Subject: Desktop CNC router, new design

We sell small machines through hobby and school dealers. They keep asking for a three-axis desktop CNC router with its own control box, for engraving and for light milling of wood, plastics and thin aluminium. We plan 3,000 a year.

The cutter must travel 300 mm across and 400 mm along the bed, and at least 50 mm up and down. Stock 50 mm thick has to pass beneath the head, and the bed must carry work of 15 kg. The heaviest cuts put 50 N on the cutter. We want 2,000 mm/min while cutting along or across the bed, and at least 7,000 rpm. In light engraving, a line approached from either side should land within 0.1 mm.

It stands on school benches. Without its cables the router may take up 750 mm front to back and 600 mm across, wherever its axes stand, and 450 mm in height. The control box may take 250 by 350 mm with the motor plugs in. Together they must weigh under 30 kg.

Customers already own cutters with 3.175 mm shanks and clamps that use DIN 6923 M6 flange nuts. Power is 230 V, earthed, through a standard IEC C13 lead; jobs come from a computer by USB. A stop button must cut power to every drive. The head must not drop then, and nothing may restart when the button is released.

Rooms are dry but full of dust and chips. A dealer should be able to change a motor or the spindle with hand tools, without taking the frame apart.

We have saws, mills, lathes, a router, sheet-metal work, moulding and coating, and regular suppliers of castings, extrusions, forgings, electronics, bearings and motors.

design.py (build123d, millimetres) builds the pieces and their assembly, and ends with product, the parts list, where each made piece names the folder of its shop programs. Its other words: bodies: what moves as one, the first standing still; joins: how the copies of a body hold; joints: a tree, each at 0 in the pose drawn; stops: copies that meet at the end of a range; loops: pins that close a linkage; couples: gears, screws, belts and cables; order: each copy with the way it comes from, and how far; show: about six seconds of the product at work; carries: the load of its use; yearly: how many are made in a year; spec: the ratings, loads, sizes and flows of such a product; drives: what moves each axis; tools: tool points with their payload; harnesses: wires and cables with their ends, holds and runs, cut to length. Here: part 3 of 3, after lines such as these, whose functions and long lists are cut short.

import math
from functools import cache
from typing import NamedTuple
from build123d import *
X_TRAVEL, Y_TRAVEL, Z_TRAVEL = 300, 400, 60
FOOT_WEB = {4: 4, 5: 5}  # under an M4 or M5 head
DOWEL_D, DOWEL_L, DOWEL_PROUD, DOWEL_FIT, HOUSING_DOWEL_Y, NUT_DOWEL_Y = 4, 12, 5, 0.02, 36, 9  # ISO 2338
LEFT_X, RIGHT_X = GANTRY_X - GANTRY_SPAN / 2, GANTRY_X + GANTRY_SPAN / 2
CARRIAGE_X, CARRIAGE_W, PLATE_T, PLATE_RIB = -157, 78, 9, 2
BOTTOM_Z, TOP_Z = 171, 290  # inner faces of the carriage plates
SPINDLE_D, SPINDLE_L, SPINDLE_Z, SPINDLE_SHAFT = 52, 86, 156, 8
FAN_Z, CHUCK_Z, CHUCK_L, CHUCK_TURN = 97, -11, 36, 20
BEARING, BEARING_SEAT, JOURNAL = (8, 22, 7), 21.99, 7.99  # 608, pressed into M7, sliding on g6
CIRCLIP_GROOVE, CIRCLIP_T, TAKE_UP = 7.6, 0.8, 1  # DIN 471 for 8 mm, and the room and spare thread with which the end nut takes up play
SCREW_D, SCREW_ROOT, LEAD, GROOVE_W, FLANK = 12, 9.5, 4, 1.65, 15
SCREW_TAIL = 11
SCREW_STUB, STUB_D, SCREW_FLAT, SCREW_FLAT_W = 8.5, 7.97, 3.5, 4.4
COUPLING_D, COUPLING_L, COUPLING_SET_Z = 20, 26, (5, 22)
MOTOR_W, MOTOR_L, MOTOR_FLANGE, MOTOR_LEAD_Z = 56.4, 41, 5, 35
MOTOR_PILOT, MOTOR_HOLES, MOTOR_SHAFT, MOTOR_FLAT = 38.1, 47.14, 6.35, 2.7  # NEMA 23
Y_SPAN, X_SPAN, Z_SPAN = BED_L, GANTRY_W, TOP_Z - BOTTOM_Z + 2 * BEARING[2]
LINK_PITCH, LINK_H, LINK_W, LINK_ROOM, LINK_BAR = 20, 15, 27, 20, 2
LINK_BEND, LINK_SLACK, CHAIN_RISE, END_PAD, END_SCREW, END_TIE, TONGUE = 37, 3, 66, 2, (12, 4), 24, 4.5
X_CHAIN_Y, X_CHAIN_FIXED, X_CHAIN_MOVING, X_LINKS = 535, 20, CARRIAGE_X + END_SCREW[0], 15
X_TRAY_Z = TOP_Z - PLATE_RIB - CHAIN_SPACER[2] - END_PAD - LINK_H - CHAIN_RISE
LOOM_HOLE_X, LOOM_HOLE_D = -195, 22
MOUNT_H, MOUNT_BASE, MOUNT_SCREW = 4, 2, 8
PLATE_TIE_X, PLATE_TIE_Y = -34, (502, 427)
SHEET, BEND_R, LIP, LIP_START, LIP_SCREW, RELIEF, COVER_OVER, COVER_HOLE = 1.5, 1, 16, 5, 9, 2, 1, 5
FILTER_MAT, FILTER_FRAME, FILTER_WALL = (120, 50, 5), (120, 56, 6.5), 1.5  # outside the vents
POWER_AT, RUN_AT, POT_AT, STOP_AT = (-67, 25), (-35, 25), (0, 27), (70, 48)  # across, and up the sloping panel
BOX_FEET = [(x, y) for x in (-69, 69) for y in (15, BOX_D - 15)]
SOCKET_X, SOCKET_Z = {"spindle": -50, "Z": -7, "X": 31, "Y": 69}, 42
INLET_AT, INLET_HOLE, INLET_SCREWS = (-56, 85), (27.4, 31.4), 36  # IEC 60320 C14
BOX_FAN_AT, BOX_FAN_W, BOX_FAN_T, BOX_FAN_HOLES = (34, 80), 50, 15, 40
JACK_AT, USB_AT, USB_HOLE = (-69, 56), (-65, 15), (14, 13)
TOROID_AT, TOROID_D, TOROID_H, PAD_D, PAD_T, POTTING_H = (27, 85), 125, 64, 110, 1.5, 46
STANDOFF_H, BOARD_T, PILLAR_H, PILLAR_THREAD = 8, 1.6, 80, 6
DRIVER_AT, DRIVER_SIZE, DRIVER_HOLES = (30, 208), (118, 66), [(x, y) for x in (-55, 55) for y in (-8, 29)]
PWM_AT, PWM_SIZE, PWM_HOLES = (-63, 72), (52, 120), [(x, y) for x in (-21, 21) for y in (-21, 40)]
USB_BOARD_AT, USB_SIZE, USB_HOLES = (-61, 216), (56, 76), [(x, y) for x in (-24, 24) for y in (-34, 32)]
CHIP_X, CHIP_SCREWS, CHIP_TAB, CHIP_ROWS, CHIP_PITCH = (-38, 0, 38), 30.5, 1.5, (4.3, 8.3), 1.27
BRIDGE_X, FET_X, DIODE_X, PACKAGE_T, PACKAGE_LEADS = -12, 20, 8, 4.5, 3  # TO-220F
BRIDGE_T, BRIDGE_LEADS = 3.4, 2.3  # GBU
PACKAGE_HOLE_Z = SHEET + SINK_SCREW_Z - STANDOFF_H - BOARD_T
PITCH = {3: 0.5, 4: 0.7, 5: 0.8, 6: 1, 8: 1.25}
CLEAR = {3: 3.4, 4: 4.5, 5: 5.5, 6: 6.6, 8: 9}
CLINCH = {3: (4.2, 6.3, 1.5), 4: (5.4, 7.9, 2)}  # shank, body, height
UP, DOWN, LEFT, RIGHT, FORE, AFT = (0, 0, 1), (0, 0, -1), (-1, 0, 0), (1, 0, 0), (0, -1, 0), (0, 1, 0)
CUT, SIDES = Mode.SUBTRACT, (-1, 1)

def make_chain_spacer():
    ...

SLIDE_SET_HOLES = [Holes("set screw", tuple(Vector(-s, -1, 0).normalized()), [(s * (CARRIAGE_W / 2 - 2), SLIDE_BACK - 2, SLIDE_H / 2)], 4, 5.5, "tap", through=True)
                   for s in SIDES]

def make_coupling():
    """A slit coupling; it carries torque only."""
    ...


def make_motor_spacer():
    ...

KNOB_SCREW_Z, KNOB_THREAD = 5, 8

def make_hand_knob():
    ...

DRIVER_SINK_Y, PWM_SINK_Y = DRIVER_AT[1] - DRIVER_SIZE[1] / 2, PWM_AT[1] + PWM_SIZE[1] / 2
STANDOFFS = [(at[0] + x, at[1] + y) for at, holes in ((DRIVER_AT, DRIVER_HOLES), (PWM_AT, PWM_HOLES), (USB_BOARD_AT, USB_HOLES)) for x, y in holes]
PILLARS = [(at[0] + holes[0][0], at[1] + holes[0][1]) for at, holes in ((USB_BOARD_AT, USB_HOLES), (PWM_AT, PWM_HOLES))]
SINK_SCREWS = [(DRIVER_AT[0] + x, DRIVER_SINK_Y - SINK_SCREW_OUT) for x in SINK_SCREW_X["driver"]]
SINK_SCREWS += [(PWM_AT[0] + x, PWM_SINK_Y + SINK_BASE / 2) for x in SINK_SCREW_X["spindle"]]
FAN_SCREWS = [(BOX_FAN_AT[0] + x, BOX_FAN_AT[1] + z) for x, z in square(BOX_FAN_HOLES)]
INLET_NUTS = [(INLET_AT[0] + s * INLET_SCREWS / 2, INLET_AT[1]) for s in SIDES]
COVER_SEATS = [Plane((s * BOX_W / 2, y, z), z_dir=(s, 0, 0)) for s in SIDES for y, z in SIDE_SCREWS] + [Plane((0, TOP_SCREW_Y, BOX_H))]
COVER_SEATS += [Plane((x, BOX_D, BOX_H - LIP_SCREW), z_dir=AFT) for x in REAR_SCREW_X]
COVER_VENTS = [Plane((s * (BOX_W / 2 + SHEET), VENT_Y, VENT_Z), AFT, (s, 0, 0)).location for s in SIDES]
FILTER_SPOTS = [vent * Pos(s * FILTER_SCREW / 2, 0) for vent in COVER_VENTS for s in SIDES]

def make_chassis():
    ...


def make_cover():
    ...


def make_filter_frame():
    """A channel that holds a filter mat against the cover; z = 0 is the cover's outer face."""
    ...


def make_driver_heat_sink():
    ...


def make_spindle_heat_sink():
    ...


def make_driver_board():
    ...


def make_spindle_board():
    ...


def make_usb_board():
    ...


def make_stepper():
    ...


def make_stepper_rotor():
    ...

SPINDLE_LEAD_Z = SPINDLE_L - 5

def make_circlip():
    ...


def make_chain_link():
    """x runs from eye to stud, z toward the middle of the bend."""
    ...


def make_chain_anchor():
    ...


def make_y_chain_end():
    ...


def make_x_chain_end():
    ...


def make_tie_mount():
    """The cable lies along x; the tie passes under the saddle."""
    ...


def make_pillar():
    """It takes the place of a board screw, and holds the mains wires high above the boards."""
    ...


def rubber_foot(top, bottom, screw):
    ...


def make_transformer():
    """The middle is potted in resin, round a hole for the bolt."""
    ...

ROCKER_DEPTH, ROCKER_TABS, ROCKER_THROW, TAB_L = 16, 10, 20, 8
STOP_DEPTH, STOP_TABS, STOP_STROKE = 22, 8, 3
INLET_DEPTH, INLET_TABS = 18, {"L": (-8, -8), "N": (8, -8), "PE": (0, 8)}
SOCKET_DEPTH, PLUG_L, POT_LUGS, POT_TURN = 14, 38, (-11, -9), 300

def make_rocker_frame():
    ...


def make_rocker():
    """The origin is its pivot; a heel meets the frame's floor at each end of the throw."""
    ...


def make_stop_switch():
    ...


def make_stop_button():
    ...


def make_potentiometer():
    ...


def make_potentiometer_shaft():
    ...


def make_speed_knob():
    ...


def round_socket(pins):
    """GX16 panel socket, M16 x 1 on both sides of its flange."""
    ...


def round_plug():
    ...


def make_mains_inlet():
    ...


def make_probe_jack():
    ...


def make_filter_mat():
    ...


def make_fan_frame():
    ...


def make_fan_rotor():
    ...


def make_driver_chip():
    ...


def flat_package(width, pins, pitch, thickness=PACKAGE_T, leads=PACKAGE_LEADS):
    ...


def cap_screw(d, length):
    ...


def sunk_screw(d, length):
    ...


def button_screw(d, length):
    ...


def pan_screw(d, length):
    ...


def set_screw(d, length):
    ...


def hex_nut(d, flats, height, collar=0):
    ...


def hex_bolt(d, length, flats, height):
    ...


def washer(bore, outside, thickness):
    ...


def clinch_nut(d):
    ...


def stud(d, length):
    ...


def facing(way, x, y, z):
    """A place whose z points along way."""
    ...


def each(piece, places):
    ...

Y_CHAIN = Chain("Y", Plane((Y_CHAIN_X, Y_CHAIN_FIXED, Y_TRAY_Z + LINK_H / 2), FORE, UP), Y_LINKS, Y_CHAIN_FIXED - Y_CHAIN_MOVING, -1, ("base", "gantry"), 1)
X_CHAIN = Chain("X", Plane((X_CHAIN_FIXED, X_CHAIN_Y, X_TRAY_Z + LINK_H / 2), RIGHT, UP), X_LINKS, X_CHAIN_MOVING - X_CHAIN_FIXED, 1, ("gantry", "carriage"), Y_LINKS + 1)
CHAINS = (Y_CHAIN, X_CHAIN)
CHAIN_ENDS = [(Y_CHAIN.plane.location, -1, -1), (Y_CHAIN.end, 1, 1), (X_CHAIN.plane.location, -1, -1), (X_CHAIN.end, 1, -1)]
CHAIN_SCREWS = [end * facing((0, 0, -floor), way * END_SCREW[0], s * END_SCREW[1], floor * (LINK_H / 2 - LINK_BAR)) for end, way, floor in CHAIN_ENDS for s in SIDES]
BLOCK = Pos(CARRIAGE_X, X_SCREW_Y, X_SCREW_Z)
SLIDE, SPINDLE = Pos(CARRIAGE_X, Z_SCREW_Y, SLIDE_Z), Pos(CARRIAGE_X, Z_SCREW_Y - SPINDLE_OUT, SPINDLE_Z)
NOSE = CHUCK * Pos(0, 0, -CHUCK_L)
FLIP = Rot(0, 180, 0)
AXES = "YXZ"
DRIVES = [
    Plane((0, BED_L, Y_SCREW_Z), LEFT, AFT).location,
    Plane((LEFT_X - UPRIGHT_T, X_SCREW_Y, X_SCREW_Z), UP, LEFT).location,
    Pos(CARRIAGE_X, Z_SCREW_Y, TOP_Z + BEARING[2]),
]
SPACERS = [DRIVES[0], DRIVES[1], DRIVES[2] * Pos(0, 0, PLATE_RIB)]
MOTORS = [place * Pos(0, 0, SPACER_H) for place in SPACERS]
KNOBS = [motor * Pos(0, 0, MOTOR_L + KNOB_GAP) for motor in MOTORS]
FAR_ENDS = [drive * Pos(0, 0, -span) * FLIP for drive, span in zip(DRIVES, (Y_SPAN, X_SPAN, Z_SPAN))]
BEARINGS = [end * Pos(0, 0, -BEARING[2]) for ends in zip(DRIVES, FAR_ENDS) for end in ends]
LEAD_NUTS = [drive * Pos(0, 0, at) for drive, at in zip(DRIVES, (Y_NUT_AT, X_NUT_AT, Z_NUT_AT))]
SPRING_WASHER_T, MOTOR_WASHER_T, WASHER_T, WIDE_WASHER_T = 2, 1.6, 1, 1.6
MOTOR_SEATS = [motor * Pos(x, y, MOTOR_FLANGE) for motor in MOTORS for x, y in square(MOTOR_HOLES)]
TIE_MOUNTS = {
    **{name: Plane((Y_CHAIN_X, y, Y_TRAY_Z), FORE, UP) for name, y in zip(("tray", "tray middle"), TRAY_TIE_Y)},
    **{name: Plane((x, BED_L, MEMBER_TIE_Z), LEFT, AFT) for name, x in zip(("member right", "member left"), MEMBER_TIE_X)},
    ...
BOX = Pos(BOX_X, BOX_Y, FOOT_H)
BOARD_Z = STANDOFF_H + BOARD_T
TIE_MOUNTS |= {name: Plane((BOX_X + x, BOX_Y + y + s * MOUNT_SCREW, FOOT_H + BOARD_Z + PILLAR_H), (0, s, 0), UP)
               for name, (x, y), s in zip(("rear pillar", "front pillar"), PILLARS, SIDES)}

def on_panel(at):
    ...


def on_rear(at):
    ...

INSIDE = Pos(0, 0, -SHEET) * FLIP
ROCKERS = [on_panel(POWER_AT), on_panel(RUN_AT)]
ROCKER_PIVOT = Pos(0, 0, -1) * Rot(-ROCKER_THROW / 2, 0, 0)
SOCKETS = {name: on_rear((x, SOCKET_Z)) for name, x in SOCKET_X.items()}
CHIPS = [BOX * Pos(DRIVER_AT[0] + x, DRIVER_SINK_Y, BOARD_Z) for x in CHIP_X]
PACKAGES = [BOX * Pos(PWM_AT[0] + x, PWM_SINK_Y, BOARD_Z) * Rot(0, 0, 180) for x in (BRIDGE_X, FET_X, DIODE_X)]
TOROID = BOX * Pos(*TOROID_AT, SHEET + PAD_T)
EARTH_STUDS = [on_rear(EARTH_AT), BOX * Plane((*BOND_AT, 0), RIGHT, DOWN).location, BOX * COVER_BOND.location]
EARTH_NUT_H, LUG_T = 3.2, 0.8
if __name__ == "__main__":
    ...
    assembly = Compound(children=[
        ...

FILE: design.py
        *each(make_circlip(), DRIVES),  # Circlip
        *each(hex_nut(8, 13, 6.8, 2.4), FAR_ENDS),  # End nut
        *each(make_coupling(), DRIVES),  # Coupling
        *each(set_screw(4, 6), [drive * facing(AFT, 0, flat + 6, z) for drive in DRIVES for flat, z in zip((SCREW_FLAT, MOTOR_FLAT), COUPLING_SET_Z)]),  # Coupling set screw
        *each(make_motor_spacer(), SPACERS),  # Motor spacer
        *each(make_stepper(), MOTORS),  # Stepper
        *each(make_stepper_rotor(), MOTORS),  # Stepper rotor
        *each(washer(5.1, 8.8, MOTOR_WASHER_T), MOTOR_SEATS),  # Motor washer
        *each(cap_screw(5, 45), [seat * Pos(0, 0, MOTOR_WASHER_T) for seat in MOTOR_SEATS]),  # Motor screw
        *each(make_hand_knob(), KNOBS),  # Hand knob
        *each(set_screw(3, 6), [knob * facing(AFT, 0, MOTOR_FLAT + 6, KNOB_SCREW_Z) for knob in KNOBS]),  # Knob set screw

        *each(make_chain_anchor(), [chain.plane.location for chain in CHAINS]),  # Chain anchor
        *each(make_chain_link(), Y_CHAIN.places() + X_CHAIN.places()),  # Chain link
        Y_CHAIN.end * make_y_chain_end(),  # Y chain end-1
        X_CHAIN.end * make_x_chain_end(),  # X chain end-1
        Pos(CARRIAGE_X, X_CHAIN_Y, TOP_Z - PLATE_RIB) * make_chain_spacer(),  # Chain spacer-1
        *each(sunk_screw(3, 5), CHAIN_SCREWS[:2] + CHAIN_SCREWS[4:6]),  # Anchor screw
        *each(sunk_screw(3, 10), CHAIN_SCREWS[2:4]),  # Y chain screw
        *each(sunk_screw(3, 25), CHAIN_SCREWS[6:]),  # X chain screw
        *each(make_tie_mount(), [plane.location for plane in TIE_MOUNTS.values()]),  # Tie mount
        *each(button_screw(3, 5), [plane.location * Pos(-MOUNT_SCREW, 0, MOUNT_BASE) for plane in TIE_MOUNTS.values()]),  # Mount screw

        BOX * make_chassis(),  # Chassis-1
        BOX * make_cover(),  # Cover-1
        *each(clinch_nut(3), [BOX * spot * INSIDE for spot in FILTER_SPOTS]),  # Filter nut
        *each(make_filter_mat(), [BOX * vent for vent in COVER_VENTS]),  # Filter mat
        *each(make_filter_frame(), [BOX * vent for vent in COVER_VENTS]),  # Filter frame
        *each(button_screw(3, 10), [BOX * spot * Pos(0, 0, FILTER_FRAME[2]) for spot in FILTER_SPOTS]),  # Filter screw
        *each(clinch_nut(4), [BOX * seat.location * INSIDE for seat in COVER_SEATS] + [BOX * Pos(x, y, SHEET) for x, y in BOX_FEET]),  # Clinch nut
        *each(button_screw(4, 6), [BOX * seat.location * Pos(0, 0, SHEET) for seat in COVER_SEATS]),  # Cover screw
        *each(rubber_foot(22, 17, 4), [BOX * Pos(x, y) for x, y in BOX_FEET]),  # Box foot
        *each(pan_screw(4, 8), [BOX * facing(DOWN, x, y, -FOOT_WEB[4]) for x, y in BOX_FEET]),  # Box foot screw
        *each(washer(3, CLINCH[3][0], STANDOFF_H), [BOX * Pos(x, y) for x, y in STANDOFFS]),  # Standoff
        *each(pan_screw(3, 6), [BOX * Pos(x, y, BOARD_Z) for x, y in STANDOFFS if (x, y) not in PILLARS]),  # Board screw
        *each(make_pillar(), [BOX * Pos(x, y, BOARD_Z) for x, y in PILLARS]),  # Pillar
        BOX * Pos(*DRIVER_AT, STANDOFF_H) * make_driver_board(),  # Driver board-1
        BOX * Pos(*PWM_AT, STANDOFF_H) * make_spindle_board(),  # Spindle board-1
        BOX * Pos(*USB_BOARD_AT, STANDOFF_H) * make_usb_board(),  # USB board-1
        BOX * Pos(DRIVER_AT[0], DRIVER_SINK_Y, SHEET) * Rot(0, 0, 180) * make_driver_heat_sink(),  # Driver heat sink-1
        BOX * Pos(PWM_AT[0], PWM_SINK_Y, SHEET) * make_spindle_heat_sink(),  # Spindle heat sink-1
        *each(pan_screw(3, 6), [BOX * facing(DOWN, x, y, 0) for x, y in SINK_SCREWS]),  # Sink screw
        *each(make_driver_chip(), CHIPS),  # Driver chip
        *each(pan_screw(3, 6), [chip * facing(AFT, s * CHIP_SCREWS / 2, CHIP_TAB, PACKAGE_HOLE_Z) for chip in CHIPS for s in SIDES]),  # Chip screw
        PACKAGES[0] * flat_package(22, 4, 5.08, BRIDGE_T, BRIDGE_LEADS),  # Bridge rectifier-1
        PACKAGES[1] * flat_package(10, 3, 2.54),  # Spindle transistor-1
        PACKAGES[2] * flat_package(10, 2, 5.08),  # Freewheel diode-1
        *each(pan_screw(3, 10), [place * facing(AFT, 0, t, PACKAGE_HOLE_Z) for place, t in zip(PACKAGES, (BRIDGE_T, PACKAGE_T, PACKAGE_T))]),  # Package screw
        TOROID * make_transformer(),  # Transformer-1
        TOROID * Pos(0, 0, -PAD_T) * washer(CLEAR[6], PAD_D, PAD_T),  # Transformer pad-1
        TOROID * Pos(0, 0, POTTING_H) * washer(6.4, 18, WIDE_WASHER_T),  # Transformer washer-1
        BOX * facing(DOWN, *TOROID_AT, 0) * hex_bolt(6, 60, 10, 4),  # Transformer bolt-1
        TOROID * Pos(0, 0, POTTING_H + WIDE_WASHER_T) * hex_nut(6, 10, 5.2, 1.8),  # Transformer nut-1
        *each(make_rocker_frame(), ROCKERS),  # Rocker frame
        ROCKERS[0] * ROCKER_PIVOT * make_rocker(),  # Power rocker-1
        ROCKERS[1] * ROCKER_PIVOT * make_rocker(),  # Spindle rocker-1
        on_panel(POT_AT) * make_potentiometer(),  # Potentiometer-1
        on_panel(POT_AT) * make_potentiometer_shaft(),  # Potentiometer shaft-1
        on_panel(POT_AT) * hex_nut(7, 10, 2),  # Potentiometer nut-1
        on_panel(POT_AT) * make_speed_knob(),  # Speed knob-1
        on_panel(STOP_AT) * make_stop_switch(),  # Stop switch-1
        on_panel(STOP_AT) * make_stop_button(),  # Stop button-1
        *each(hex_nut(16, 19, 3), [place * INSIDE for place in (*SOCKETS.values(), on_panel(STOP_AT))]),  # Panel nut
        *each(round_socket(4), [SOCKETS[axis] for axis in AXES]),  # Motor socket
        SOCKETS["spindle"] * round_socket(2),  # Spindle socket-1
        *each(round_plug(), [SOCKETS[axis] for axis in AXES]),  # Motor plug
        SOCKETS["spindle"] * round_plug(),  # Spindle plug-1
        on_rear(INLET_AT) * make_mains_inlet(),  # Mains inlet-1
        *each(clinch_nut(3), [on_rear(at) * INSIDE for at in INLET_NUTS]),  # Inlet nut
        *each(pan_screw(3, 6), [on_rear(at) * Pos(0, 0, 3) for at in INLET_NUTS]),  # Inlet screw
        *each(stud(4, 12), [place * FLIP for place in EARTH_STUDS]),  # Earth stud
        *each(hex_nut(4, 7, EARTH_NUT_H), [place * INSIDE for place in EARTH_STUDS]),  # Earth nut
        *each(hex_nut(4, 7, EARTH_NUT_H, 1.8), [place * INSIDE * Pos(0, 0, EARTH_NUT_H + LUG_T) for place in EARTH_STUDS]),  # Earth lock nut
        on_rear(JACK_AT) * make_probe_jack(),  # Probe jack-1
        on_rear(JACK_AT) * INSIDE * hex_nut(8, 13, 4),  # Jack nut-1
        on_rear(BOX_FAN_AT) * INSIDE * make_fan_frame(),  # Fan frame-1
        on_rear(BOX_FAN_AT) * INSIDE * make_fan_rotor(),  # Fan rotor-1
        *each(pan_screw(4.2, 9.5), [on_rear(at) for at in FAN_SCREWS]),  # Fan screw
    ])


# ---------------------------------------------------------------- Parts list


def copies(piece, first, last=None):
    """Piece-first to Piece-last; with one number, the first so many."""
    return [f"{piece}-{k}" for k in (range(first, last + 1) if last else range(1, first + 1))]


def point(place, x=0, y=0, z=0):
    return [round(v, 3) for v in (place * Pos(x, y, z)).position]


def heading(place, x=0, y=0, z=1):
    return [round(v, 6) for v in (place * Pos(x, y, z)).position - place.position]


def made(names, material, finish):
    return {name: {"folder": name.lower().replace(" ", "_"), "material": material, "finish": finish} for name in names}


def standard(finish, parts):
    return {name: {"bought": size, "finish": finish} for name, size in parts.items()}


def unit(name, material, finish, grams, *threads):
    """Threads about z are (male, diameter, pitch, from, to)."""
    listed = [{"male": male, "d": d, "pitch": pitch, "from": [0, 0, a], "to": [0, 0, b]} for male, d, pitch, a, b in threads]
    return {"bought": name, "material": material, "finish": finish, "grams": grams, **({"threads": listed} if listed else {})}

STEPPER = "stepper motor NEMA 23, 57 x 41, two-phase 2 A 0.55 N m, double shaft"
SPINDLE_MOTOR = "brushed DC spindle motor 52 mm, 48 V 230 W 8000 rpm, with fan and ER11 chuck"
DRAG_CHAIN = "drag chain 10 x 20 R33 with end brackets"
SCREW_BEARING = "ball bearing 608-2Z/C3, 8 x 22 x 7"
ROCKER_SWITCH = "rocker switch KCD3, 250 V 15 A"
STOP_SWITCH = "emergency stop switch 16 mm, latching, twist release, NC 250 V 5 A"
POTENTIOMETER = "potentiometer WH148 10k linear"
BOX_FAN = "fan 50 x 15, 24 V 2 W"
TRANSFORMER = "toroidal transformer 500 VA, 230 V to 41 V 9.3 A and 18 V 6.6 A, potted centre, with thermal fuse"

PIECES = {
    **made(["Front member", "Rear member", "Left rail", "Right rail", "Bed plank", "Y stop", "Y chain tray", "Cross plate", "Bushing housing",
            "Nut block", "Left upright", "Right upright", "Beam", "Top rail", "X chain tray", "Chain bracket", "X block", "Bottom plate",
            "Top plate", "Chain spacer", "Z slide", "Driver heat sink", "Spindle heat sink"], "aluminium 6063-T6", "aluminium"),
    **made(["Motor spacer", "Filter frame"], "aluminium 6063-T6", "black paint"),
    **made(["Y rod", "X rod", "Z rod"], "hardened shaft steel", "chrome"),
    **made(["Lead nut"], "brass C360", "brass"),
    **made(["Coupling"], "aluminium 7075-T6", "aluminium"),
    **made(["Hand knob"], "ABS", "black plastic"),
    **made(["Chassis", "Cover"], "steel DC01", "#262628 paint"),
    **made(["Driver board", "Spindle board", "USB board"], "FR4", "green plastic"),
    **standard("blackened steel", {
        "Rail screw": "ISO10642 M5x16", "Foot screw": "ISO7380 M5x10", "Bed screw": "ISO4762 M4x10", "Stop screw": "ISO4762 M8x30",
        "Rod screw": "ISO4762 M8x25", "Tray screw": "ISO10642 M3x6", "Housing screw": "ISO4762 M5x20", "Bushing set screw": "ISO4026 M4x4",
        "Upright screw": "ISO4762 M6x20", "Beam screw": "ISO4762 M5x16", "Top rail screw": "ISO4762 M5x12", "Bracket screw": "ISO10642 M4x16",
        "Bottom plate screw": "ISO10642 M5x16", "Top plate screw": "ISO4762 M5x16", "Z rod screw": "ISO10642 M5x16",
        "X tray screw": "ISO10642 M4x12", "Slide set screw": "ISO4026 M4x5", "Flange screw": "ISO7380 M3x10", "Coupling set screw": "ISO4026 M4x6",
        "Motor screw": "ISO4762 M5x45", "Knob set screw": "ISO4026 M3x6", "Anchor screw": "ISO10642 M3x5", "Y chain screw": "ISO10642 M3x10",
        "X chain screw": "ISO10642 M3x25"}),
    **standard("zinc steel", {
        "Stop nut": "ISO4032 M8", "Washer": "ISO7089 M5", "Pinch screw": "ISO4762 M5x20", "End nut": "ISO7040 M8",
        "Clinch nut": "CLINCH M4", "Cover screw": "ISO7380 M4x6", "Box foot screw": "ISO7045 M4x8", "Standoff": "STANDOFF M3x8",
        "Board screw": "ISO7045 M3x6", "Sink screw": "ISO7045 M3x6", "Chip screw": "ISO7045 M3x6", "Package screw": "ISO7045 M3x10",
        "Transformer bolt": "ISO4017 M6x60", "Transformer nut": "ISO7040 M6", "Inlet nut": "CLINCH M3", "Filter nut": "CLINCH M3", "Filter screw": "ISO7380 M3x10", "Inlet screw": "ISO7045 M3x6",
        "Earth stud": "STUD M4x12", "Earth nut": "ISO4032 M4", "Earth lock nut": "ISO10511 M4", "Probe jack": "JACK 5.5x2.1", "Jack nut": "ISO4035 M8x1",
        "Fan screw": "TAPPING 4.2x9.5", "Mount screw": "ISO7380 M3x5"}),
    **standard("steel", {"Dowel": "ISO2338 4x12"}),
    "Bearing inner ring": unit(SCREW_BEARING, "steel", "steel", 4),
    "Bearing outer ring": unit(SCREW_BEARING, "steel", "steel", 8),
    "Circlip": {**unit("circlip DIN 471, 8 x 0.8", "spring steel", "blackened steel", 0.2), "flexible": True},
    **{f"{axis} screw": unit(f"rolled trapezoidal lead screw 12 x 4, {span + SCREW_TAIL + SCREW_STUB:g} long, ends machined for 608 bearings", "steel C45", "steel", grams,
                             (True, BEARING[0], PITCH[BEARING[0]], TAKE_UP - span, -span - SCREW_TAIL))
       for axis, span, grams in (("Y", Y_SPAN, 380), ("X", X_SPAN, 290), ("Z", Z_SPAN, 97))},
    "Pillar": unit("hexagon pillar M3 x 80, male and female", "brass", "brass", 17, (True, 3, 0.5, 0, -PILLAR_THREAD), (False, 3, 0.5, PILLAR_H, PILLAR_H - PILLAR_THREAD)),
    "Lock washer": unit("lock washer DIN 7980, 8 mm", "steel", "blackened steel", 1),
    "Motor washer": unit("lock washer DIN 7980, 5 mm", "steel", "blackened steel", 0.4),
    "Foot": unit("rubber foot 27 x 10 with steel washer", "rubber", "black rubber", 6),
    "Box foot": unit("rubber foot 22 x 10 with steel washer", "rubber", "black rubber", 4),
    "Grommet": unit("rubber grommet for a 22 mm hole in 3 mm plate", "rubber", "black rubber", 2),
    "Ball bushing": unit("linear ball bushing LM16UU", "steel", "blackened steel", 69),
    "Long ball bushing": unit("linear ball bushing LM12LUU", "steel", "steel", 80),
    "Stepper": unit(STEPPER, "steel", "black paint", 350),
    "Stepper rotor": unit(STEPPER, "steel", "steel", 130),
    "Spindle case": unit(SPINDLE_MOTOR, "steel", "zinc steel", 430),
    "Spindle armature": unit(SPINDLE_MOTOR, "steel", "steel", 320),
    "Spindle fan": unit(SPINDLE_MOTOR, "PA6", "black plastic", 20),
    "Chuck": unit(SPINDLE_MOTOR, "steel", "steel", 35, (True, 14, 0.75, -26.5, -CHUCK_L)),
    "Collet": unit("collet ER11 3.175", "spring steel", "steel", 6),
    "Collet nut": unit("collet nut ER11-A", "steel", "blackened steel", 12, (False, 14, 0.75, 7, -2.3)),
    "Chain link": unit(DRAG_CHAIN, "PA6", "black plastic", 3.5),
    **{name: unit(DRAG_CHAIN, "PA6", "black plastic", 4) for name in ("Chain anchor", "Y chain end", "X chain end")},
    "Tie mount": unit("screw-down cable tie mount 19 x 9.5", "PA6", "white plastic", 0.5),
    "Driver chip": unit("stepper driver chip TB6560AHQ", "epoxy", "black plastic", 10),
    "Bridge rectifier": unit("bridge rectifier GBU8D, 200 V 8 A", "epoxy", "black plastic", 4),
    "Spindle transistor": unit("MOSFET IRFI540N, 100 V 20 A, insulated TO-220", "epoxy", "black plastic", 2),
    "Freewheel diode": unit("diode MURF1020, 200 V 10 A, insulated TO-220", "epoxy", "black plastic", 2),
    "Transformer": unit(TRANSFORMER, "copper", "#b8792f plastic", 3700),
    "Transformer pad": unit("rubber pad 110 x 1.5 of a toroid mounting kit", "rubber", "black rubber", 16),
    "Transformer washer": unit("large washer ISO 7093, 6.4 x 18 x 1.6", "steel", "zinc steel", 3),
    "Rocker frame": unit(ROCKER_SWITCH, "PA6", "black plastic", 6),
    "Power rocker": unit(ROCKER_SWITCH, "PC", "#c81e28 plastic", 1.5),
    "Spindle rocker": unit(ROCKER_SWITCH, "PC", "#2fae74 plastic", 1.5),
    "Potentiometer": unit(POTENTIOMETER, "steel", "zinc steel", 5, (True, 7, 0.75, -SHEET, 5)),
    "Potentiometer shaft": unit(POTENTIOMETER, "aluminium", "aluminium", 2),
    "Potentiometer nut": unit("panel nut M7 x 0.75", "steel", "zinc steel", 1, (False, 7, 0.75, 0, 2)),
    "Speed knob": unit("pointer knob 15 x 15 for a 6 mm knurled shaft", "ABS", "black plastic", 2),
    "Stop switch": unit(STOP_SWITCH, "PA6", "black plastic", 9, (True, 16, 1, 0, -10)),
    "Stop button": unit(STOP_SWITCH, "PC", "#e61e28 plastic", 5),
    "Panel nut": unit("panel nut M16 x 1", "brass", "zinc steel", 3, (False, 16, 1, 0, 3)),
    "Motor socket": unit("panel socket GX16, 4 pins, 5 A", "zinc", "chrome", 9, (True, 16, 1, 0, -9), (True, 16, 1, 2, 7)),
    "Spindle socket": unit("panel socket GX16, 2 pins, 7 A", "zinc", "chrome", 9, (True, 16, 1, 0, -9), (True, 16, 1, 2, 7)),
    "Motor plug": unit("cable plug GX16, 4 pins, 5 A", "zinc", "chrome", 14, (False, 16, 1, 2.5, 7)),
    "Spindle plug": unit("cable plug GX16, 2 pins, 7 A", "zinc", "chrome", 14, (False, 16, 1, 2.5, 7)),
    "Mains inlet": unit("mains inlet IEC C14, 250 V 10 A, with fuse T4 A", "PA6 V0", "black plastic", 16),
    "Fan frame": unit(BOX_FAN, "PBT", "black plastic", 16),
    "Fan rotor": unit(BOX_FAN, "PBT", "black plastic", 10),
    "Filter mat": unit("filter mat 120 x 50 x 5, self-extinguishing nylon fleece, with two holes", "PA6 V0", "black plastic", 1),
}

# ---------------------------------------------------------------- Bodies and joints


def drive_case(k):
    """What stands still of drive k: 1 for Y, 2 for X, 3 for Z."""
    return [f"Motor spacer-{k}", f"Stepper-{k}", *copies("Motor washer", 4 * k - 3, 4 * k), *copies("Motor screw", 4 * k - 3, 4 * k),
            *copies("Bearing outer ring", 2 * k - 1, 2 * k)]


def drive_nut(k):
    return [f"Lead nut-{k}", *copies("Flange screw", 4 * k - 3, 4 * k)]


BODIES = {
    "base": ["Front member-1"],
    "gantry": ["Cross plate-1", *copies("Dowel", 10), *copies("Bushing housing", 2), "Nut block-1", *copies("Housing screw", 10), *copies("Ball bushing", 4),
               *copies("Bushing set screw", 4), "Left upright-1", "Right upright-1", *copies("Upright screw", 6), "Beam-1", *copies("Beam screw", 4),
               *copies("X rod", 2), *copies("Rod screw", 5, 8), *copies("Lock washer", 5, 8), "Top rail-1", *copies("Top rail screw", 2),
               *copies("Washer", 2), "X chain tray-1", "Chain bracket-1", *copies("X tray screw", 2), *copies("Bracket screw", 2), "Grommet-1",
               "Y chain end-1", *copies("Y chain screw", 2), "Chain anchor-2", *copies("Anchor screw", 3, 4),
               *copies("Tie mount", 5, 6), *copies("Mount screw", 5, 6), *drive_nut(1), *drive_case(2)],
    "carriage": ["X block-1", *copies("Ball bushing", 5, 8), *copies("Bushing set screw", 5, 8), "Bottom plate-1", "Top plate-1",
                 *copies("Bottom plate screw", 2), *copies("Top plate screw", 2), *copies("Z rod", 2), *copies("Z rod screw", 4), "X chain end-1",
                 "Chain spacer-1", *copies("X chain screw", 2), *copies("Tie mount", 7, 8), *copies("Mount screw", 7, 8), *drive_nut(2), *drive_case(3)],
    "slide": ["Z slide-1", *copies("Long ball bushing", 2), *copies("Slide set screw", 2), *copies("Pinch screw", 2), *copies("Washer", 3, 4),
              "Spindle case-1", *drive_nut(3)],
    "spindle": ["Spindle armature-1", "Spindle fan-1", "Chuck-1", "Collet-1", "Collet nut-1"],
    **{f"{axis} screw": [f"{axis} screw-1", f"Circlip-{k}", f"Coupling-{k}", f"Stepper rotor-{k}", f"Hand knob-{k}", f"Knob set screw-{k}", f"End nut-{k}",
                         *copies("Coupling set screw", 2 * k - 1, 2 * k), *copies("Bearing inner ring", 2 * k - 1, 2 * k)] for k, axis in enumerate(AXES, 1)},
    "power rocker": ["Power rocker-1"],
    "spindle rocker": ["Spindle rocker-1"],
    "speed knob": ["Potentiometer shaft-1", "Speed knob-1"],
    "stop button": ["Stop button-1"],
    "box fan": ["Fan rotor-1"],
    **{f"{chain.axis} link {k + 1}": [f"Chain link-{chain.first + k}"] for chain in CHAINS for k in range(chain.links)},
}

BEARING_SEATS = ("Rear member-1", "Front member-1", "Left upright-1", "Right upright-1", "Top plate-1", "Bottom plate-1")
JOINS = [
    *[[f"Bearing outer ring-{k}", seat, "press"] for k, seat in enumerate(BEARING_SEATS, 1)],
    *[[f"Circlip-{k}", f"{axis} screw-1", "snap"] for k, axis in enumerate(AXES, 1)],
    *[[copy, "Cross plate-1", "press"] for copy in copies("Dowel", 10)],
    ["Z slide-1", "Spindle case-1", "clamp"],
    # Self-clinching nuts, standoffs and studs hold by the sheet that flows into their groove, not by interference
    *[[copy, "Chassis-1", "press"] for copy in (*copies("Clinch nut", 14), *copies("Standoff", 12), *copies("Inlet nut", 2), *copies("Earth stud", 2))],
    ["Earth stud-3", "Cover-1", "press"],
    *[[copy, "Cover-1", "press"] for copy in copies("Filter nut", 4)],
    *[[copy, "Chassis-1", "snap"] for copy in copies("Rocker frame", 2)],
    ["Speed knob-1", "Potentiometer shaft-1", "press"],  # pushed onto a knurled, split shaft
    *[[copy, "Driver board-1", "solder"] for copy in copies("Driver chip", 3)],
    *[[copy, "Spindle board-1", "solder"] for copy in ("Bridge rectifier-1", "Spindle transistor-1", "Freewheel diode-1")],
]

X_HOME = LEFT_X + CARRIAGE_W / 2 - CARRIAGE_X
RANGES = {"Y": [-Y_TRAVEL, 0], "X": [X_HOME, X_HOME + X_TRAVEL], "Z": [0, Z_TRAVEL]}


def hinge(name, on, place, axis=UP, **more):
    return {"name": name, "type": "hinge", "on": on, "moves": name, "at": point(place), "axis": heading(place, *axis), **more}


def chain_hinges(chain):
    """The first link only lifts off the tray at the very end of the axis's travel."""
    names, places = [f"{chain.axis} link {k + 1}" for k in range(chain.links)], chain.places()
    rolling = [hinge(name, on, place, FORE, range=[round(-LINK_SLACK - bend, 2), round(LINK_BEND - bend, 2)], limp=True)
               for on, name, place, bend in zip(names, names[1:], places[1:], chain.bends()[1:])]
    lift = sorted(round(chain.bends(end)[0] - chain.bends()[0], 2) for end in RANGES[chain.axis])
    return [hinge(names[0], chain.bodies[0], places[0], FORE, range=lift), *rolling]


JOINTS = [
    {"name": "Y", "type": "slide", "on": "base", "moves": "gantry", "at": point(LEAD_NUTS[0]), "axis": AFT, "range": RANGES["Y"]},
    {"name": "X", "type": "slide", "on": "gantry", "moves": "carriage", "at": point(BLOCK), "axis": RIGHT, "range": RANGES["X"]},
    {"name": "Z", "type": "slide", "on": "carriage", "moves": "slide", "at": point(LEAD_NUTS[2]), "axis": UP, "range": RANGES["Z"]},
    hinge("spindle", "slide", SPINDLE),
    *[hinge(f"{axis} screw", on, drive) for axis, on, drive in zip(AXES, ("base", "gantry", "carriage"), DRIVES)],
    hinge("power rocker", "base", ROCKERS[0] * ROCKER_PIVOT, RIGHT, range=[0, ROCKER_THROW], holds_by=["Rocker frame-1", "Power rocker-1"]),
    hinge("spindle rocker", "base", ROCKERS[1] * ROCKER_PIVOT, RIGHT, range=[0, ROCKER_THROW], holds_by=["Rocker frame-2", "Spindle rocker-1"]),
    hinge("speed knob", "base", on_panel(POT_AT), DOWN, range=[0, POT_TURN], holds_by=["Potentiometer-1", "Potentiometer shaft-1"]),
    # The button also twists to let go
    {"name": "stop button", "type": "slide", "on": "base", "moves": "stop button", "at": point(on_panel(STOP_AT)),
     "axis": heading(on_panel(STOP_AT), *DOWN), "range": [0, STOP_STROKE], "holds_by": ["Stop switch-1", "Stop button-1"]},
    hinge("box fan", "base", on_rear(BOX_FAN_AT) * INSIDE),
    *chain_hinges(Y_CHAIN),
    *chain_hinges(X_CHAIN),
]

# ---------------------------------------------------------------- Order of assembly


def put(names, way=None, travel=40, **more):
    step = {"put": [names] if isinstance(names, str) else names, **more}
    return {**step, "from": list(way), "travel": travel} if way else step


def group(name, *steps):
    return {"group": name, "steps": list(steps)}


def fit_nut(k):
    out = heading(DRIVES[k - 1])
    return put(f"Lead nut-{k}", out), put(drive_nut(k)[1:], out)


def press_bearing(n):
    """Into the loose plate, by its outer ring."""
    return put([f"Bearing inner ring-{n}", f"Bearing outer ring-{n}"], heading(BEARINGS[n - 1]))


def lock_screw(k):
    """The end nut draws the circlip against the near bearing, and is set where the end play is just gone."""
    near, far = heading(DRIVES[k - 1]), heading(FAR_ENDS[k - 1])
    return (put(f"Circlip-{k}", near), put(f"End nut-{k}", far), put(f"Coupling-{k}", near),
            put(f"Coupling set screw-{2 * k - 1}", heading(DRIVES[k - 1], *AFT), 10))


def fit_motor(k):
    out, side = heading(DRIVES[k - 1]), heading(DRIVES[k - 1], *AFT)
    return (put(f"Motor spacer-{k}", out), put([f"Stepper-{k}", f"Stepper rotor-{k}"], out),
            put(copies("Motor washer", 4 * k - 3, 4 * k), out), put(copies("Motor screw", 4 * k - 3, 4 * k), out, 90),
            put(f"Coupling set screw-{2 * k}", side, 30), put(f"Hand knob-{k}", out), put(f"Knob set screw-{k}", side, 30))


def fit_chain(chain):
    # The chain comes in one length, and is laid in and snapped to its two end brackets
    return [put(copy, in_place="threaded") for copy in copies("Chain link", chain.first, chain.first + chain.links - 1)]


def fit_mounts(first, last, way):
    return put(copies("Tie mount", first, last), way, 20), put(copies("Mount screw", first, last), way, 20)


PANEL_OUT, PANEL_IN = heading(on_panel(POT_AT)), heading(on_panel(POT_AT), *DOWN)
# On the machine, screws in metal that have no lock washer get medium thread locker
ORDER = [
    put("Cross plate-1"), put(copies("Dowel", 6), DOWN), put(copies("Dowel", 7, 8), LEFT), put(copies("Dowel", 9, 10), RIGHT),
    *[step for k in (1, 2) for step in (
        group(f"housing {k}", put(f"Bushing housing-{k}"), put(f"Ball bushing-{2 * k - 1}", FORE), put(f"Ball bushing-{2 * k}", AFT),
              put(copies("Bushing set screw", 2 * k - 1, 2 * k), DOWN)),
        put(f"@housing {k}", DOWN), put(copies("Housing screw", 4 * k - 3, 4 * k), UP))],
    group("Y nut", put("Nut block-1"), *fit_nut(1)),
    put("@Y nut", DOWN), put(copies("Housing screw", 9, 10), UP),
    put(copies("Y rod", 2), FORE, 120),
    put("Y screw-1", FORE, 124, lead=LEAD, at=point(DRIVES[0])),
    *[step for k, member, out, inward in ((1, "Front member", FORE, AFT), (2, "Rear member", AFT, FORE)) for step in (
        group(member, put(f"{member}-1"), press_bearing(3 - k), put(f"Y stop-{k}", inward), put(copies("Lock washer", 2 * k + 7, 2 * k + 8), out),
              put(copies("Stop screw", 2 * k - 1, 2 * k), out), put(copies("Stop nut", 2 * k - 1, 2 * k), inward)),
        put(f"@{member}", out), put(copies("Lock washer", 2 * k - 1, 2 * k), out), put(copies("Rod screw", 2 * k - 1, 2 * k), out))],
    *lock_screw(1),
    group("left rail", put("Left rail-1"), put("Y chain tray-1", UP), put(copies("Tray screw", 3), UP), *fit_mounts(1, 2, UP),
          put("Chain anchor-1", UP), put(copies("Anchor screw", 2), UP)),
    put("@left rail", DOWN), put("Right rail-1", DOWN), put(copies("Rail screw", 8), DOWN),
    put(copies("Foot", 4), DOWN), put(copies("Foot screw", 4), DOWN), *fit_mounts(3, 4, AFT),
    put("Chain bracket-1", UP), put(copies("Bracket screw", 2), UP), put("Y chain end-1", UP), put(copies("Y chain screw", 2), UP),

    group("slide", put("Z slide-1"), put(copies("Long ball bushing", 2), UP, 60), *fit_nut(3),
          *[put(f"Slide set screw-{k}", -Vector(hole.way)) for k, hole in enumerate(SLIDE_SET_HOLES, 1)],
          put("Z screw-1", UP, 72, lead=LEAD, at=point(DRIVES[2]))),
    group("X tray", put("X chain tray-1"), put("Grommet-1", UP), *fit_mounts(6, 6, UP), put("Chain anchor-2", UP), put(copies("Anchor screw", 3, 4), UP)),
    *[group(BEARING_SEATS[n - 1].removesuffix("-1"), put(BEARING_SEATS[n - 1]), press_bearing(n)) for n in (3, 4, 5, 6)],
    group("gantry",
          put("X block-1"), put(copies("Ball bushing", 5, 6), LEFT), put(copies("Ball bushing", 7, 8), RIGHT),
          put(copies("Bushing set screw", 5, 8), AFT), *fit_nut(2),
          put("@Bottom plate", DOWN), put(copies("Bottom plate screw", 2), DOWN),
          put(copies("Z rod", 2), UP), put(copies("Z rod screw", 2), DOWN), put("@slide", UP, 140),
          put("@Top plate", UP), put(copies("Top plate screw", 2) + copies("Z rod screw", 3, 4), UP), *lock_screw(3),
          put(copies("X rod", 2), RIGHT, 100), put("X screw-1", RIGHT, 108, lead=LEAD, at=point(DRIVES[1])),
          put("@Left upright", LEFT), put(copies("Lock washer", 5, 6), LEFT), put(copies("Rod screw", 5, 6), LEFT),
          put("Beam-1", RIGHT, 100), put(copies("Beam screw", 2), LEFT)),
    put("@gantry", path=[[-2 * DOWEL_PROUD, 0, 0], [0, 0, 60]]), put(copies("Upright screw", 3), LEFT),
    put("@Right upright", RIGHT), put(copies("Lock washer", 7, 8), RIGHT),
    put(copies("Upright screw", 4, 6) + copies("Rod screw", 7, 8) + copies("Beam screw", 3, 4), RIGHT), *lock_screw(2),
    put("Top rail-1", AFT, 60), put(copies("Washer", 2), UP), put(copies("Top rail screw", 2), UP),
    put("Chain spacer-1", DOWN), put("X chain end-1", DOWN), put(copies("X chain screw", 2), DOWN),
    put("@X tray", AFT), put(copies("X tray screw", 2), AFT), *fit_mounts(5, 5, AFT), *fit_mounts(7, 8, UP),
    put("Bed plank-1", FORE, 540), put("Bed plank-2", FORE, 540), put(copies("Bed screw", 12), UP, 25),
    *fit_motor(1), *fit_motor(2), *fit_motor(3),
    put(["Spindle case-1", "Spindle armature-1", "Spindle fan-1", "Chuck-1"], UP, 130),
    put(copies("Washer", 3, 4), FORE), put(copies("Pinch screw", 2), FORE),
    put("Collet-1", DOWN, 13), put("Collet nut-1", DOWN, 13),
    *fit_chain(Y_CHAIN), *fit_chain(X_CHAIN),

    group("drivers", put("Driver board-1"), put(copies("Driver chip", 3), UP), put("Driver heat sink-1", FORE), put(copies("Chip screw", 6), AFT, 8)),
    group("spindle control", put("Spindle heat sink-1"), put(["Bridge rectifier-1", "Spindle transistor-1", "Freewheel diode-1"], FORE),
          put(copies("Package screw", 3), FORE), put("Spindle board-1", DOWN, 60)),
    # Clinch nuts, standoffs and studs go into the bare sheet before it is coated
    # The cover's earth lug goes under its lock nut later, while the cover stands beside the box
    group("cover", put("Cover-1"), put(copies("Filter nut", 2), RIGHT), put(copies("Filter nut", 3, 4), LEFT),
          put("Earth stud-3", LEFT), put("Earth nut-3", RIGHT), put("Earth lock nut-3", RIGHT),
          *[put(names, way) for k, way in ((1, LEFT), (2, RIGHT))
            for names in (f"Filter mat-{k}", f"Filter frame-{k}", copies("Filter screw", 2 * k - 1, 2 * k))]),
    group("control box",
          put("Chassis-1"), *[put(f"Clinch nut-{k}", path=[[10 * v for v in way], [0, 40, 0], [0, 0, 40]]) for k, way in ((3, RIGHT), (6, LEFT), (7, DOWN))],
          *[put(f"Clinch nut-{k}", path=[[x, 0, 0], [0, y, 0], [0, 0, 110]]) for k, x, y in ((1, 10, 50), (2, 10, -20), (4, -10, 50), (5, -10, -20))],
          put(copies("Clinch nut", 8, 10), FORE), put(["Clinch nut-11", "Clinch nut-13"], path=[[0, 0, 20], [200, 0, 0]]), put(["Clinch nut-12", "Clinch nut-14"], UP, 115),
          put(copies("Standoff", 12), DOWN), put(copies("Inlet nut", 2), FORE), put("Earth stud-1", AFT),
          put("Earth stud-2", DOWN), put("Earth nut-1", FORE), put("Earth nut-2", UP), put(copies("Box foot", 4), DOWN), put(copies("Box foot screw", 4), DOWN),
          put(["Rocker frame-1", "Power rocker-1"], PANEL_OUT), put(["Rocker frame-2", "Spindle rocker-1"], PANEL_OUT),
          put(["Potentiometer-1", "Potentiometer shaft-1"], PANEL_IN), put("Potentiometer nut-1", PANEL_OUT), put("Speed knob-1", PANEL_OUT),
          put(["Stop switch-1", "Stop button-1"], PANEL_OUT), put("Panel nut-5", path=[[28 * v for v in PANEL_IN], [0, 20, 0], [0, 0, 60]]),
          put("Transformer pad-1", path=[[0, 30, 0], [0, 0, 115]]), put("Transformer-1", path=[[0, 30, 0], [0, 0, 115]]),
          put("Transformer bolt-1", DOWN, 70), put("Transformer washer-1", UP), put("Transformer nut-1", UP),
          put([*copies("Motor socket", 3), "Spindle socket-1", "Probe jack-1"], AFT), put([*copies("Panel nut", 4), "Jack nut-1"], FORE),
          put("Mains inlet-1", AFT), put(copies("Inlet screw", 2), AFT),
          put("@drivers", UP, 110), put(["Fan frame-1", "Fan rotor-1"], UP, 60), put(copies("Fan screw", 4), AFT),
          put("USB board-1", path=[[0, 0, 0.5], [0, -3, 0], [0, 0, 7], [0, -15, 0], [0, 0, 29], [0, -12, 0], [0, 0, 75]]),
          put("@spindle control", path=[[0, 0, 20], [0, 40, 0], [0, 0, 95]]), put(copies("Board screw", 10), UP, 110), put(copies("Sink screw", 4), DOWN),
          put("Earth lock nut-1", FORE), put("Earth lock nut-2", UP), put(copies("Pillar", 2), UP, 110), *fit_mounts(9, 10, UP),
          put("@cover", UP, 120), put(copies("Cover screw", 3), LEFT), put(copies("Cover screw", 4, 6), RIGHT), put("Cover screw-7", UP),
          put(copies("Cover screw", 8, 10), AFT)),
    put("@control box", RIGHT),
    put([*copies("Motor plug", 3), "Spindle plug-1"], AFT),
]


# ---------------------------------------------------------------- Wiring
# 230 V, 2.3 A: fused inlet, power rocker, stop button (opens), transformer. Chassis and cover each have an earth wire and stud.
#   The stop button so cuts every drive. A latch on the USB board then blocks steps, enable and spindle until the computer resets the controller.
# 23 V, 3.3 A, from the 18 V winding (6.6 A rms): three TB6560 drivers (2.5 A peak, 1.8 A rms a phase), each through its socket and a 4 x 0.25 cable
#   to its stepper; the fan. That is 48 W at the three shafts and 27 W of losses.
# 53 V, 4.5 A, from the 41 V winding (9.3 A rms): PWM transistor (48 V and 4.8 A, limited to 5.9 A), socket, 2 x 0.75 cable, spindle; speed knob and green rocker.
# 5 V, 0.1 A, from USB (TVS array at the socket): controller and touch plate input, parted from both earthed drive rails by optocouplers. There are no brakes, encoders or limit switches.

PHASES = {"A+": "red", "A-": "green", "B+": "yellow", "B-": "blue"}
SIGNALS = ["GND", "YDIR", "YSTEP", "ENABLE", "READY", "XDIR", "XSTEP", "ZSTEP", "ZDIR"]
DRIVER_PLUGS = {"Z": "J3", "X": "J4", "Y": "J5"}
SPINDLE_POLES = {"+53V": "red", "SPINDLE-": "black"}
PHASE_AMPS, SPINDLE_AMPS, MAINS_AMPS = 1.8, 4.8, 2.3


def end(copy, by, place, at, out, **more):
    return {"on": copy, "by": by, "at": point(place, *at), "out": heading(place, *out), **more}


def terminals(copy, by, place, depth, spots):
    """Tabs or cups behind a panel part."""
    middle = [sum(v) / len(spots) for v in zip(*spots)]
    return end(copy, by, place, (*middle, -depth), DOWN, pins={str(k): point(place, *at, -depth) for k, at in enumerate(spots, 1)})


def header(board, ref):
    return {"board": f"{board} board-1", "ref": ref, "keyed": f"label {board} {ref}"}


def boxed(*points):
    return [point(BOX, *at) for at in points]


def winding(angle):
    return end("Transformer-1", "lead", TOROID * Rot(0, 0, angle), (TOROID_D / 2 - 6, 0, TOROID_H - 0.8), UP)


def earth_lug(k, way):
    return end(f"Earth stud-{k}", "ring M4", EARTH_STUDS[k - 1], (0, 0, -SHEET - EARTH_NUT_H), way, row=heading(EARTH_STUDS[k - 1], *DOWN))


def rocker_tabs(k, by):
    return terminals(f"Rocker frame-{k}", by, ROCKERS[k - 1], ROCKER_DEPTH + 1, [(0, s * ROCKER_TABS / 2) for s in SIDES])


def socket_cups(copy, name, pins):
    return terminals(copy, "solder", SOCKETS[name], SOCKET_DEPTH, [tuple(at.position)[:2] for at in PolarLocations(3.5, pins).local_locations])


def tie(name, bundle):
    plane = TIE_MOUNTS[name]
    return {"tie": f"Tie mount-{list(TIE_MOUNTS).index(name) + 1}", "at": point(plane.location, z=MOUNT_H + bundle / 2), "along": heading(plane.location, *RIGHT)}


def jumper(name, a, b, via, size, amps, nets, pins=None, after="Mount screw-10", **run):
    """Wires from end a to end b; nets gives their colours, and pins their places at a if these aren't 1, 2, 3."""
    wires = [[net, f"a.{pins[k] if pins else k + 1}", f"b.{k + 1}", f"{size} {colour}", amps] for k, (net, colour) in enumerate(nets.items())]
    return {"name": name, "after": after, "ends": {"a": a, "b": b}, "runs": [{"via": ["a", *via, "b"], **run}], "wires": wires}


BOX_HARNESSES = [
    {"name": "Mains", "after": "Mount screw-10",
     "ends": {"inlet": terminals("Mains inlet-1", "spade 4.8", on_rear(INLET_AT), INLET_DEPTH + 1, [INLET_TABS["L"], INLET_TABS["N"]]),
              "rocker": rocker_tabs(1, "spade 4.8"), "primary": winding(10),
              "stop": terminals("Stop switch-1", "solder", on_panel(STOP_AT), STOP_DEPTH + 6, [(s * STOP_TABS / 2, 0) for s in SIDES])},
     "holds": {"rear": tie("rear pillar", 5), "front": tie("front pillar", 5),
               "toroid": {"by": "tape", "on": "Transformer-1", "at": point(TOROID, -22, -28, TOROID_H + 2.5), "along": RIGHT}},
     "runs": [{"via": via, "cover": "sleeve"} for via in (
         ["inlet", 70, "rear", 125, "front", 115, *boxed((-60, 40, 95), (-30, 52, 80)), "toroid"], ["front", 100, *boxed((-72, 78, 72)), "rocker"],
         ["toroid", 90, *boxed((52, 72, 72)), "stop"], ["toroid", 110, *boxed((45, 80, 84), (72, 92, 88)), "primary"])],
     "wires": [[net, a, b, f"0.75 mm2 {colour}", MAINS_AMPS] for net, a, b, colour in (
         ("L", "inlet.1", "rocker.1", "brown"), ("L switched", "rocker.2", "stop.1", "brown"),
         ("L after stop", "stop.2", "primary.1", "brown"), ("N", "inlet.2", "primary.2", "blue"))]},
    jumper("Earth", terminals("Mains inlet-1", "spade 4.8", on_rear(INLET_AT), INLET_DEPTH + 1, [INLET_TABS["PE"]]), earth_lug(1, FORE),
           [95, *boxed((-44, 210, 92), (-24, 222, 72), (-16, 243, 66))], "0.75 mm2", 0, {"PE": "green-yellow"}, after="Sink screw-4"),
    jumper("Cover earth", earth_lug(2, RIGHT), earth_lug(3, RIGHT), [250, *boxed((-58, 171, 16), (-52, 176, 48), (-20, 184, 66), (-26, 198, 94), (-52, 184, 78), (-76, 184, 64))],
           "0.75 mm2", 0, {"PE": "green-yellow"}, after="Sink screw-4"),
    jumper("18 V winding", header("Driver", "J1"), winding(65), [140, *boxed((82, 210, 60), (62, 152, 84))], "AWG16", 6.6, {"AC1": "yellow", "AC2": "yellow"}, cover="twisted"),
    jumper("41 V winding", header("Spindle", "J1"), winding(150), [125, *boxed((-72, 96, 76), (-45, 108, 88))], "AWG16", 9.3, {"AC1": "red", "AC2": "red"}, (1, 3), cover="twisted"),
    *[jumper(f"{axis} output", header("Driver", DRIVER_PLUGS[axis]), socket_cups(f"Motor socket-{k}", axis, 4), [60, *boxed((SOCKET_X[axis], 212, 47))],
             "AWG20", PHASE_AMPS, {axis + phase: colour for phase, colour in PHASES.items()}) for k, axis in enumerate(AXES, 1)],
    jumper("Spindle output", header("Spindle", "J2"), socket_cups("Spindle socket-1", "spindle", 2), [175, *boxed((-42, 116, 44), (-25, 134, 54), (-25, 168, 56), (-42, 208, 50))],
           "0.75 mm2", SPINDLE_AMPS, SPINDLE_POLES, cover="twisted"),
    jumper("Signals", header("Driver", "J2"), header("USB", "J2"), [75, *boxed((-42, 200, 38))], "AWG26", 0.01,
           {"GND>DRIVE_0V" if net == "GND" else net: "black" if net == "GND" else "grey" for net in SIGNALS}),
    jumper("Spindle allow", header("USB", "J3"), header("Spindle", "J5"), [160, *boxed((-32, 186, 42), (-24, 163, 49), (-26, 136, 42), (-39, 106, 36))], "AWG26", 0.01,
           {"ALLOW+": "white", "RETURN>ALLOW-": "black"}, cover="twisted"),
    jumper("Spindle rocker", header("Spindle", "J4"), rocker_tabs(2, "solder"), [60, *boxed((-44, 46, 42))], "AWG26", 0.01, {"ALLOWED": "green", "STOP": "green"}),
    jumper("Speed", header("Spindle", "J3"), terminals("Potentiometer-1", "solder", on_panel(POT_AT), -POT_LUGS[1], [(x, POT_LUGS[0]) for x in (-5, 0, 5)]),
           [70, *boxed((-36, 20, 34), (-15, 26, 44))], "AWG26", 0.01, {"GND": "black", "KNOB": "white", "REF": "red"}),
    jumper("Probe", header("USB", "J4"), terminals("Probe jack-1", "solder", on_rear(JACK_AT), 13, [(s * 2, 0) for s in SIDES]), [50], "AWG26", 0.01,
           {"TOUCH": "red", "GND": "black"}, (1, 3)),
    jumper("Fan", header("Driver", "J6"), end("Fan frame-1", "lead", on_rear(BOX_FAN_AT) * INSIDE, (-23, -14, BOX_FAN_T), UP), [65, *boxed((12, 226, 48))],
           "AWG26", 0.1, {"+24V": "red", "GND": "black"}),
]

# Inline plugs at the motors, as place and the way to the control box
INLINE = {"Y": ([95, 592, 12], RIGHT), "X": ([-255, 503, 181], (0.707, 0.707, 0)), "Z": ([-195, 468, 325], (0, 0.707, -0.707)), "spindle": ([CARRIAGE_X + PLATE_TIE_X, 458, 306.5], AFT)}
LEAD_WAYS = {"Y": [70], "X": [34, [-276, 487, 183]], "Z": [40, [-196, 447, 352]]}
INLINE_BODY = {"Y": "base", "X": "gantry", "Z": "carriage", "spindle": "carriage"}


def inline(name, side, **more):
    """The cable's half (1) or the motor's half (-1) of a plug pair."""
    at, way = INLINE[name]
    mate = f"{name.capitalize()} motor lead.a" if side > 0 else f"{'Y cable' if name == 'Y' else 'Gantry loom'}.{name}"
    return {"by": "XT30" if name == "spindle" else "JST SM 4", "mates": mate, "body": INLINE_BODY[name], "at": at, "out": [side * v for v in way], **more}


def box_plug(copy, socket, name, pins):
    return end(socket, f"M17 {pins}", SOCKETS[name], (0, 0, PLUG_L), UP, drawn=copy, keyed=f"label {name}")


def chain_tie(copy, k, bundle):
    place, way, floor = CHAIN_ENDS[k]
    return {"tie": copy, "at": point(place, way * END_TIE, 0, floor * (TONGUE - bundle / 2)), "along": heading(place, -way, 0, 0)}


def chain_run(chain):
    return {"via": [f"{chain.axis} anchor", chain.links * LINK_PITCH + 2 * END_TIE, f"{chain.axis} end"], "chain": True}


def motor_cable(axis):
    cores = [[axis + phase, str(k), str(k), colour, PHASE_AMPS] for k, (phase, colour) in enumerate(PHASES.items(), 1)]
    return {"kind": "4x0.25 chain cable", "from": f"{axis} plug", "to": axis, "cores": cores}


MACHINE_HARNESSES = [
    *[jumper(f"{axis} motor lead", inline(axis, -1),
             end(f"Stepper-{k}", "lead", MOTORS[k - 1], (-MOTOR_W / 2 - 1.5, 0, MOTOR_LEAD_Z), LEFT), LEAD_WAYS[axis],
             "AWG22", PHASE_AMPS, {axis + phase: colour for phase, colour in PHASES.items()}, after=f"Knob set screw-{k}", cover="sleeve") for k, axis in enumerate(AXES, 1)],
    {"name": "Spindle motor lead", "after": "Collet nut-1",
     "ends": {"a": inline("spindle", -1, row=UP), "motor": end("Spindle case-1", "lead", SPINDLE, (-SPINDLE_D / 2, 0, SPINDLE_LEAD_Z), LEFT)},
     "holds": {"plate": tie("plate front", 5.4)},
     "runs": [["a", 21, "plate"], {"via": ["plate", 124, [-203, 388, 292], [-212, 378, 255], "motor"], "cover": "sleeve"}],
     "wires": [[net, f"a.{k}", f"motor.{k}", f"0.75 mm2 silicone {colour}", SPINDLE_AMPS] for k, (net, colour) in enumerate(SPINDLE_POLES.items(), 1)]},
    {"name": "Y cable", "ends": {"Y plug": box_plug("Motor plug-1", "Motor socket-1", "Y", 4), "Y": inline("Y", 1)},
     "runs": [["Y plug", 1050, [362, 540, 12], [342, 690, 4], [270, 772, 4], [35, 775, 4], [-22, 705, 4], [35, 638, 4], [150, 636, 4], [170, 612, 6], "Y"]],
     "cables": [motor_cable("Y")]},
    {"name": "Gantry loom",
     "ends": {"X plug": box_plug("Motor plug-2", "Motor socket-2", "X", 4), "Z plug": box_plug("Motor plug-3", "Motor socket-3", "Z", 4),
              "spindle plug": box_plug("Spindle plug-1", "Spindle socket-1", "spindle", 2),
              "X": inline("X", 1, fitted_in_place=True), "Z": inline("Z", 1, fitted_in_place=True), "spindle": inline("spindle", 1, fitted_in_place=True, row=UP)},
     "holds": {"fork": {"at": [295, 560, 7], "along": AFT}, "member right": tie("member right", 12.2), "member left": tie("member left", 12.2),
               "tray": tie("tray", 12.2), "tray middle": tie("tray middle", 10.6),
               "Y anchor": chain_tie("Chain anchor-1", 0, 10.6), "Y end": chain_tie("Y chain end-1", 1, 11.5), "upright": tie("upright", 12.2), "beam": tie("beam", 11),
               "X anchor": chain_tie("Chain anchor-2", 2, 9.4), "X end": chain_tie("X chain end-1", 3, 9.4), "plate": tie("plate rear", 9.4)},
     "runs": [["X plug", 145, "fork"], ["Z plug", 136, "fork"], ["spindle plug", 146, "fork"],
              {"via": ["fork", 890, [298, 665, 7], [245, 738, 7], [55, 744, 7], [14, 704, 7], [55, 664, 7], [165, 662, 7], [208, 606, 7], [150, 547, 10],
                       "member right", 145, [28, 541, 9], [-28, 541, 9], "member left", 152, [-135, 556, 22], [-175, 552, 25], "tray"], "cover": "spiral"},
              ["tray", 116.5, "tray middle", 146.5, "Y anchor"],
              chain_run(Y_CHAIN),
              {"via": ["Y end", 86, [-190, 521, 105], "upright"], "cover": "spiral"},
              ["upright", 74, [-222, 530, 172], "X"],
              {"via": ["upright", 181, [LOOM_HOLE_X, X_CHAIN_Y, X_TRAY_Z], [-160, X_CHAIN_Y, 218], "beam"], "cover": "spiral"},
              ["beam", 82, "X anchor"],
              chain_run(X_CHAIN),
              ["X end", 135, [-200, 536, 266], [-216, 548, 288], [-200, 540, 309], "plate"],
              ["plate", 29, "Z"], ["plate", 34, "spindle"]],
     "cables": [motor_cable("X"), motor_cable("Z"),
                {"kind": "2x0.75 chain cable", "from": "spindle plug", "to": "spindle",
                 "cores": [[net, str(k), str(k), colour, SPINDLE_AMPS] for k, (net, colour) in enumerate(SPINDLE_POLES.items(), 1)]}]},
]
HARNESSES = BOX_HARNESSES + MACHINE_HARNESSES

# ---------------------------------------------------------------- Show


def feed(path, seconds, spin=None):
    steps = []
    for k, (x, y) in enumerate(path, 1):
        move = {"X": round(x, 2), "Y": round(y, 2)}
        for chain in CHAINS:
            turns = [now - drawn for now, drawn in zip(chain.bends(move[chain.axis]), chain.bends())]
            move |= {f"{chain.axis} link {n}": round(turn, 3) for n, turn in enumerate(turns[:-1], 1)}
        if spin:
            move["spindle"] = spin[0] + (spin[1] - spin[0]) * k / len(path)
        steps.append({"move": move, "seconds": round(seconds / len(path), 3), "steady": True})
    return steps


def line(a, b):
    count = math.ceil(max(abs(b[0] - a[0]), abs(b[1] - a[1])) / LINK_PITCH)
    return [(a[0] + (b[0] - a[0]) * k / count, a[1] + (b[1] - a[1]) * k / count) for k in range(1, count + 1)]


CORNER, CIRCLE_R = (RANGES["X"][1], -Y_TRAVEL), 70
START = (CORNER[0] - 140, CORNER[1])
CIRCLE = [(START[0] - CIRCLE_R * math.sin(k * math.pi / 12), START[1] + CIRCLE_R * (1 - math.cos(k * math.pi / 12))) for k in range(1, 25)]
SHOW = [
    {"move": {"power rocker": ROCKER_THROW}, "seconds": 0.2},
    {"move": {"Z": Z_TRAVEL, "spindle rocker": ROCKER_THROW, "speed knob": 200}, "seconds": 0.5},
    *feed(line((0, 0), CORNER), 1.6),
    {"move": {"Z": 0, "spindle": -360}, "seconds": 0.5},
    *feed(line(CORNER, START) + CIRCLE, 2.5, (-360, -2880)),
    {"move": {"Z": Z_TRAVEL, "spindle": -3240}, "seconds": 0.5},
    *feed(line(START, (START[0], -Y_TRAVEL / 2)), 0.8),
]

product = {
    "name": "CNC 3040T desktop router with control box",
    "yearly": 3000,
    "pieces": PIECES,
    "bodies": BODIES,
    "joins": JOINS,
    "joints": JOINTS,
    "stops": [
        {"joint": "Y", "at": -Y_TRAVEL, "between": ["Cross plate-1", "Y stop-1"]},
        {"joint": "Y", "at": 0, "between": ["Cross plate-1", "Y stop-2"]},
        {"joint": "X", "at": RANGES["X"][0], "between": ["Bottom plate-1", "Left upright-1"]},
        {"joint": "X", "at": RANGES["X"][1], "between": ["Bottom plate-1", "Right upright-1"]},
        {"joint": "Z", "at": 0, "between": ["Z slide-1", "Bottom plate-1"]},
        {"joint": "Z", "at": Z_TRAVEL, "between": ["Long ball bushing-1", "Top plate-1"]},
    ],
    "loops": [{"between": [f"{c.axis} link {c.links}", c.bodies[1]], "at": point(c.end), "axis": heading(c.end, *FORE)} for c in CHAINS],
    "couples": [{"follows": f"{axis} screw", "drive": axis, "ratio": way * 360 / LEAD, "between": [f"{axis} screw-1", f"Lead nut-{k}"]}
                for k, (axis, way) in enumerate(zip(AXES, (-1, 1, -1)), 1)],
    # Thrust: at 2.5 A peak a stepper gives 0.49 N m at rest and 0.33 N m at 2500 mm/min, on a 4 mm lead at 31 % efficiency; rapids without load reach 4000 mm/min
    "drives": [
        *[{"joint": axis, "by": [f"Stepper-{k}", f"Stepper rotor-{k}"], "rated": 160, "peak": 240, "speed": speed}
          for k, (axis, speed) in enumerate(zip(AXES, (42, 42, 17)), 1)],
        {"joint": "spindle", "by": ["Spindle case-1", "Spindle armature-1"], "rated": 0.22, "peak": 0.27, "speed": 48000},
    ],
    "tools": [{"on": "Collet nut-1", "at": point(NOSE, z=-5.5), "payload_kg": 0.05}],
    "carries": [{"on": copies("Bed plank", 2), "newtons": 150}],
    "order": ORDER,
    "harnesses": HARNESSES,
    "show": SHOW,
    "spec": {"grams": 25500, "volts": 230, "watts": 370,
             "loads": [{"on": "Collet nut-1", "newtons": 50, "way": AFT}, {"on": "Stop button-1", "newtons": 150, "way": PANEL_IN}]},
}
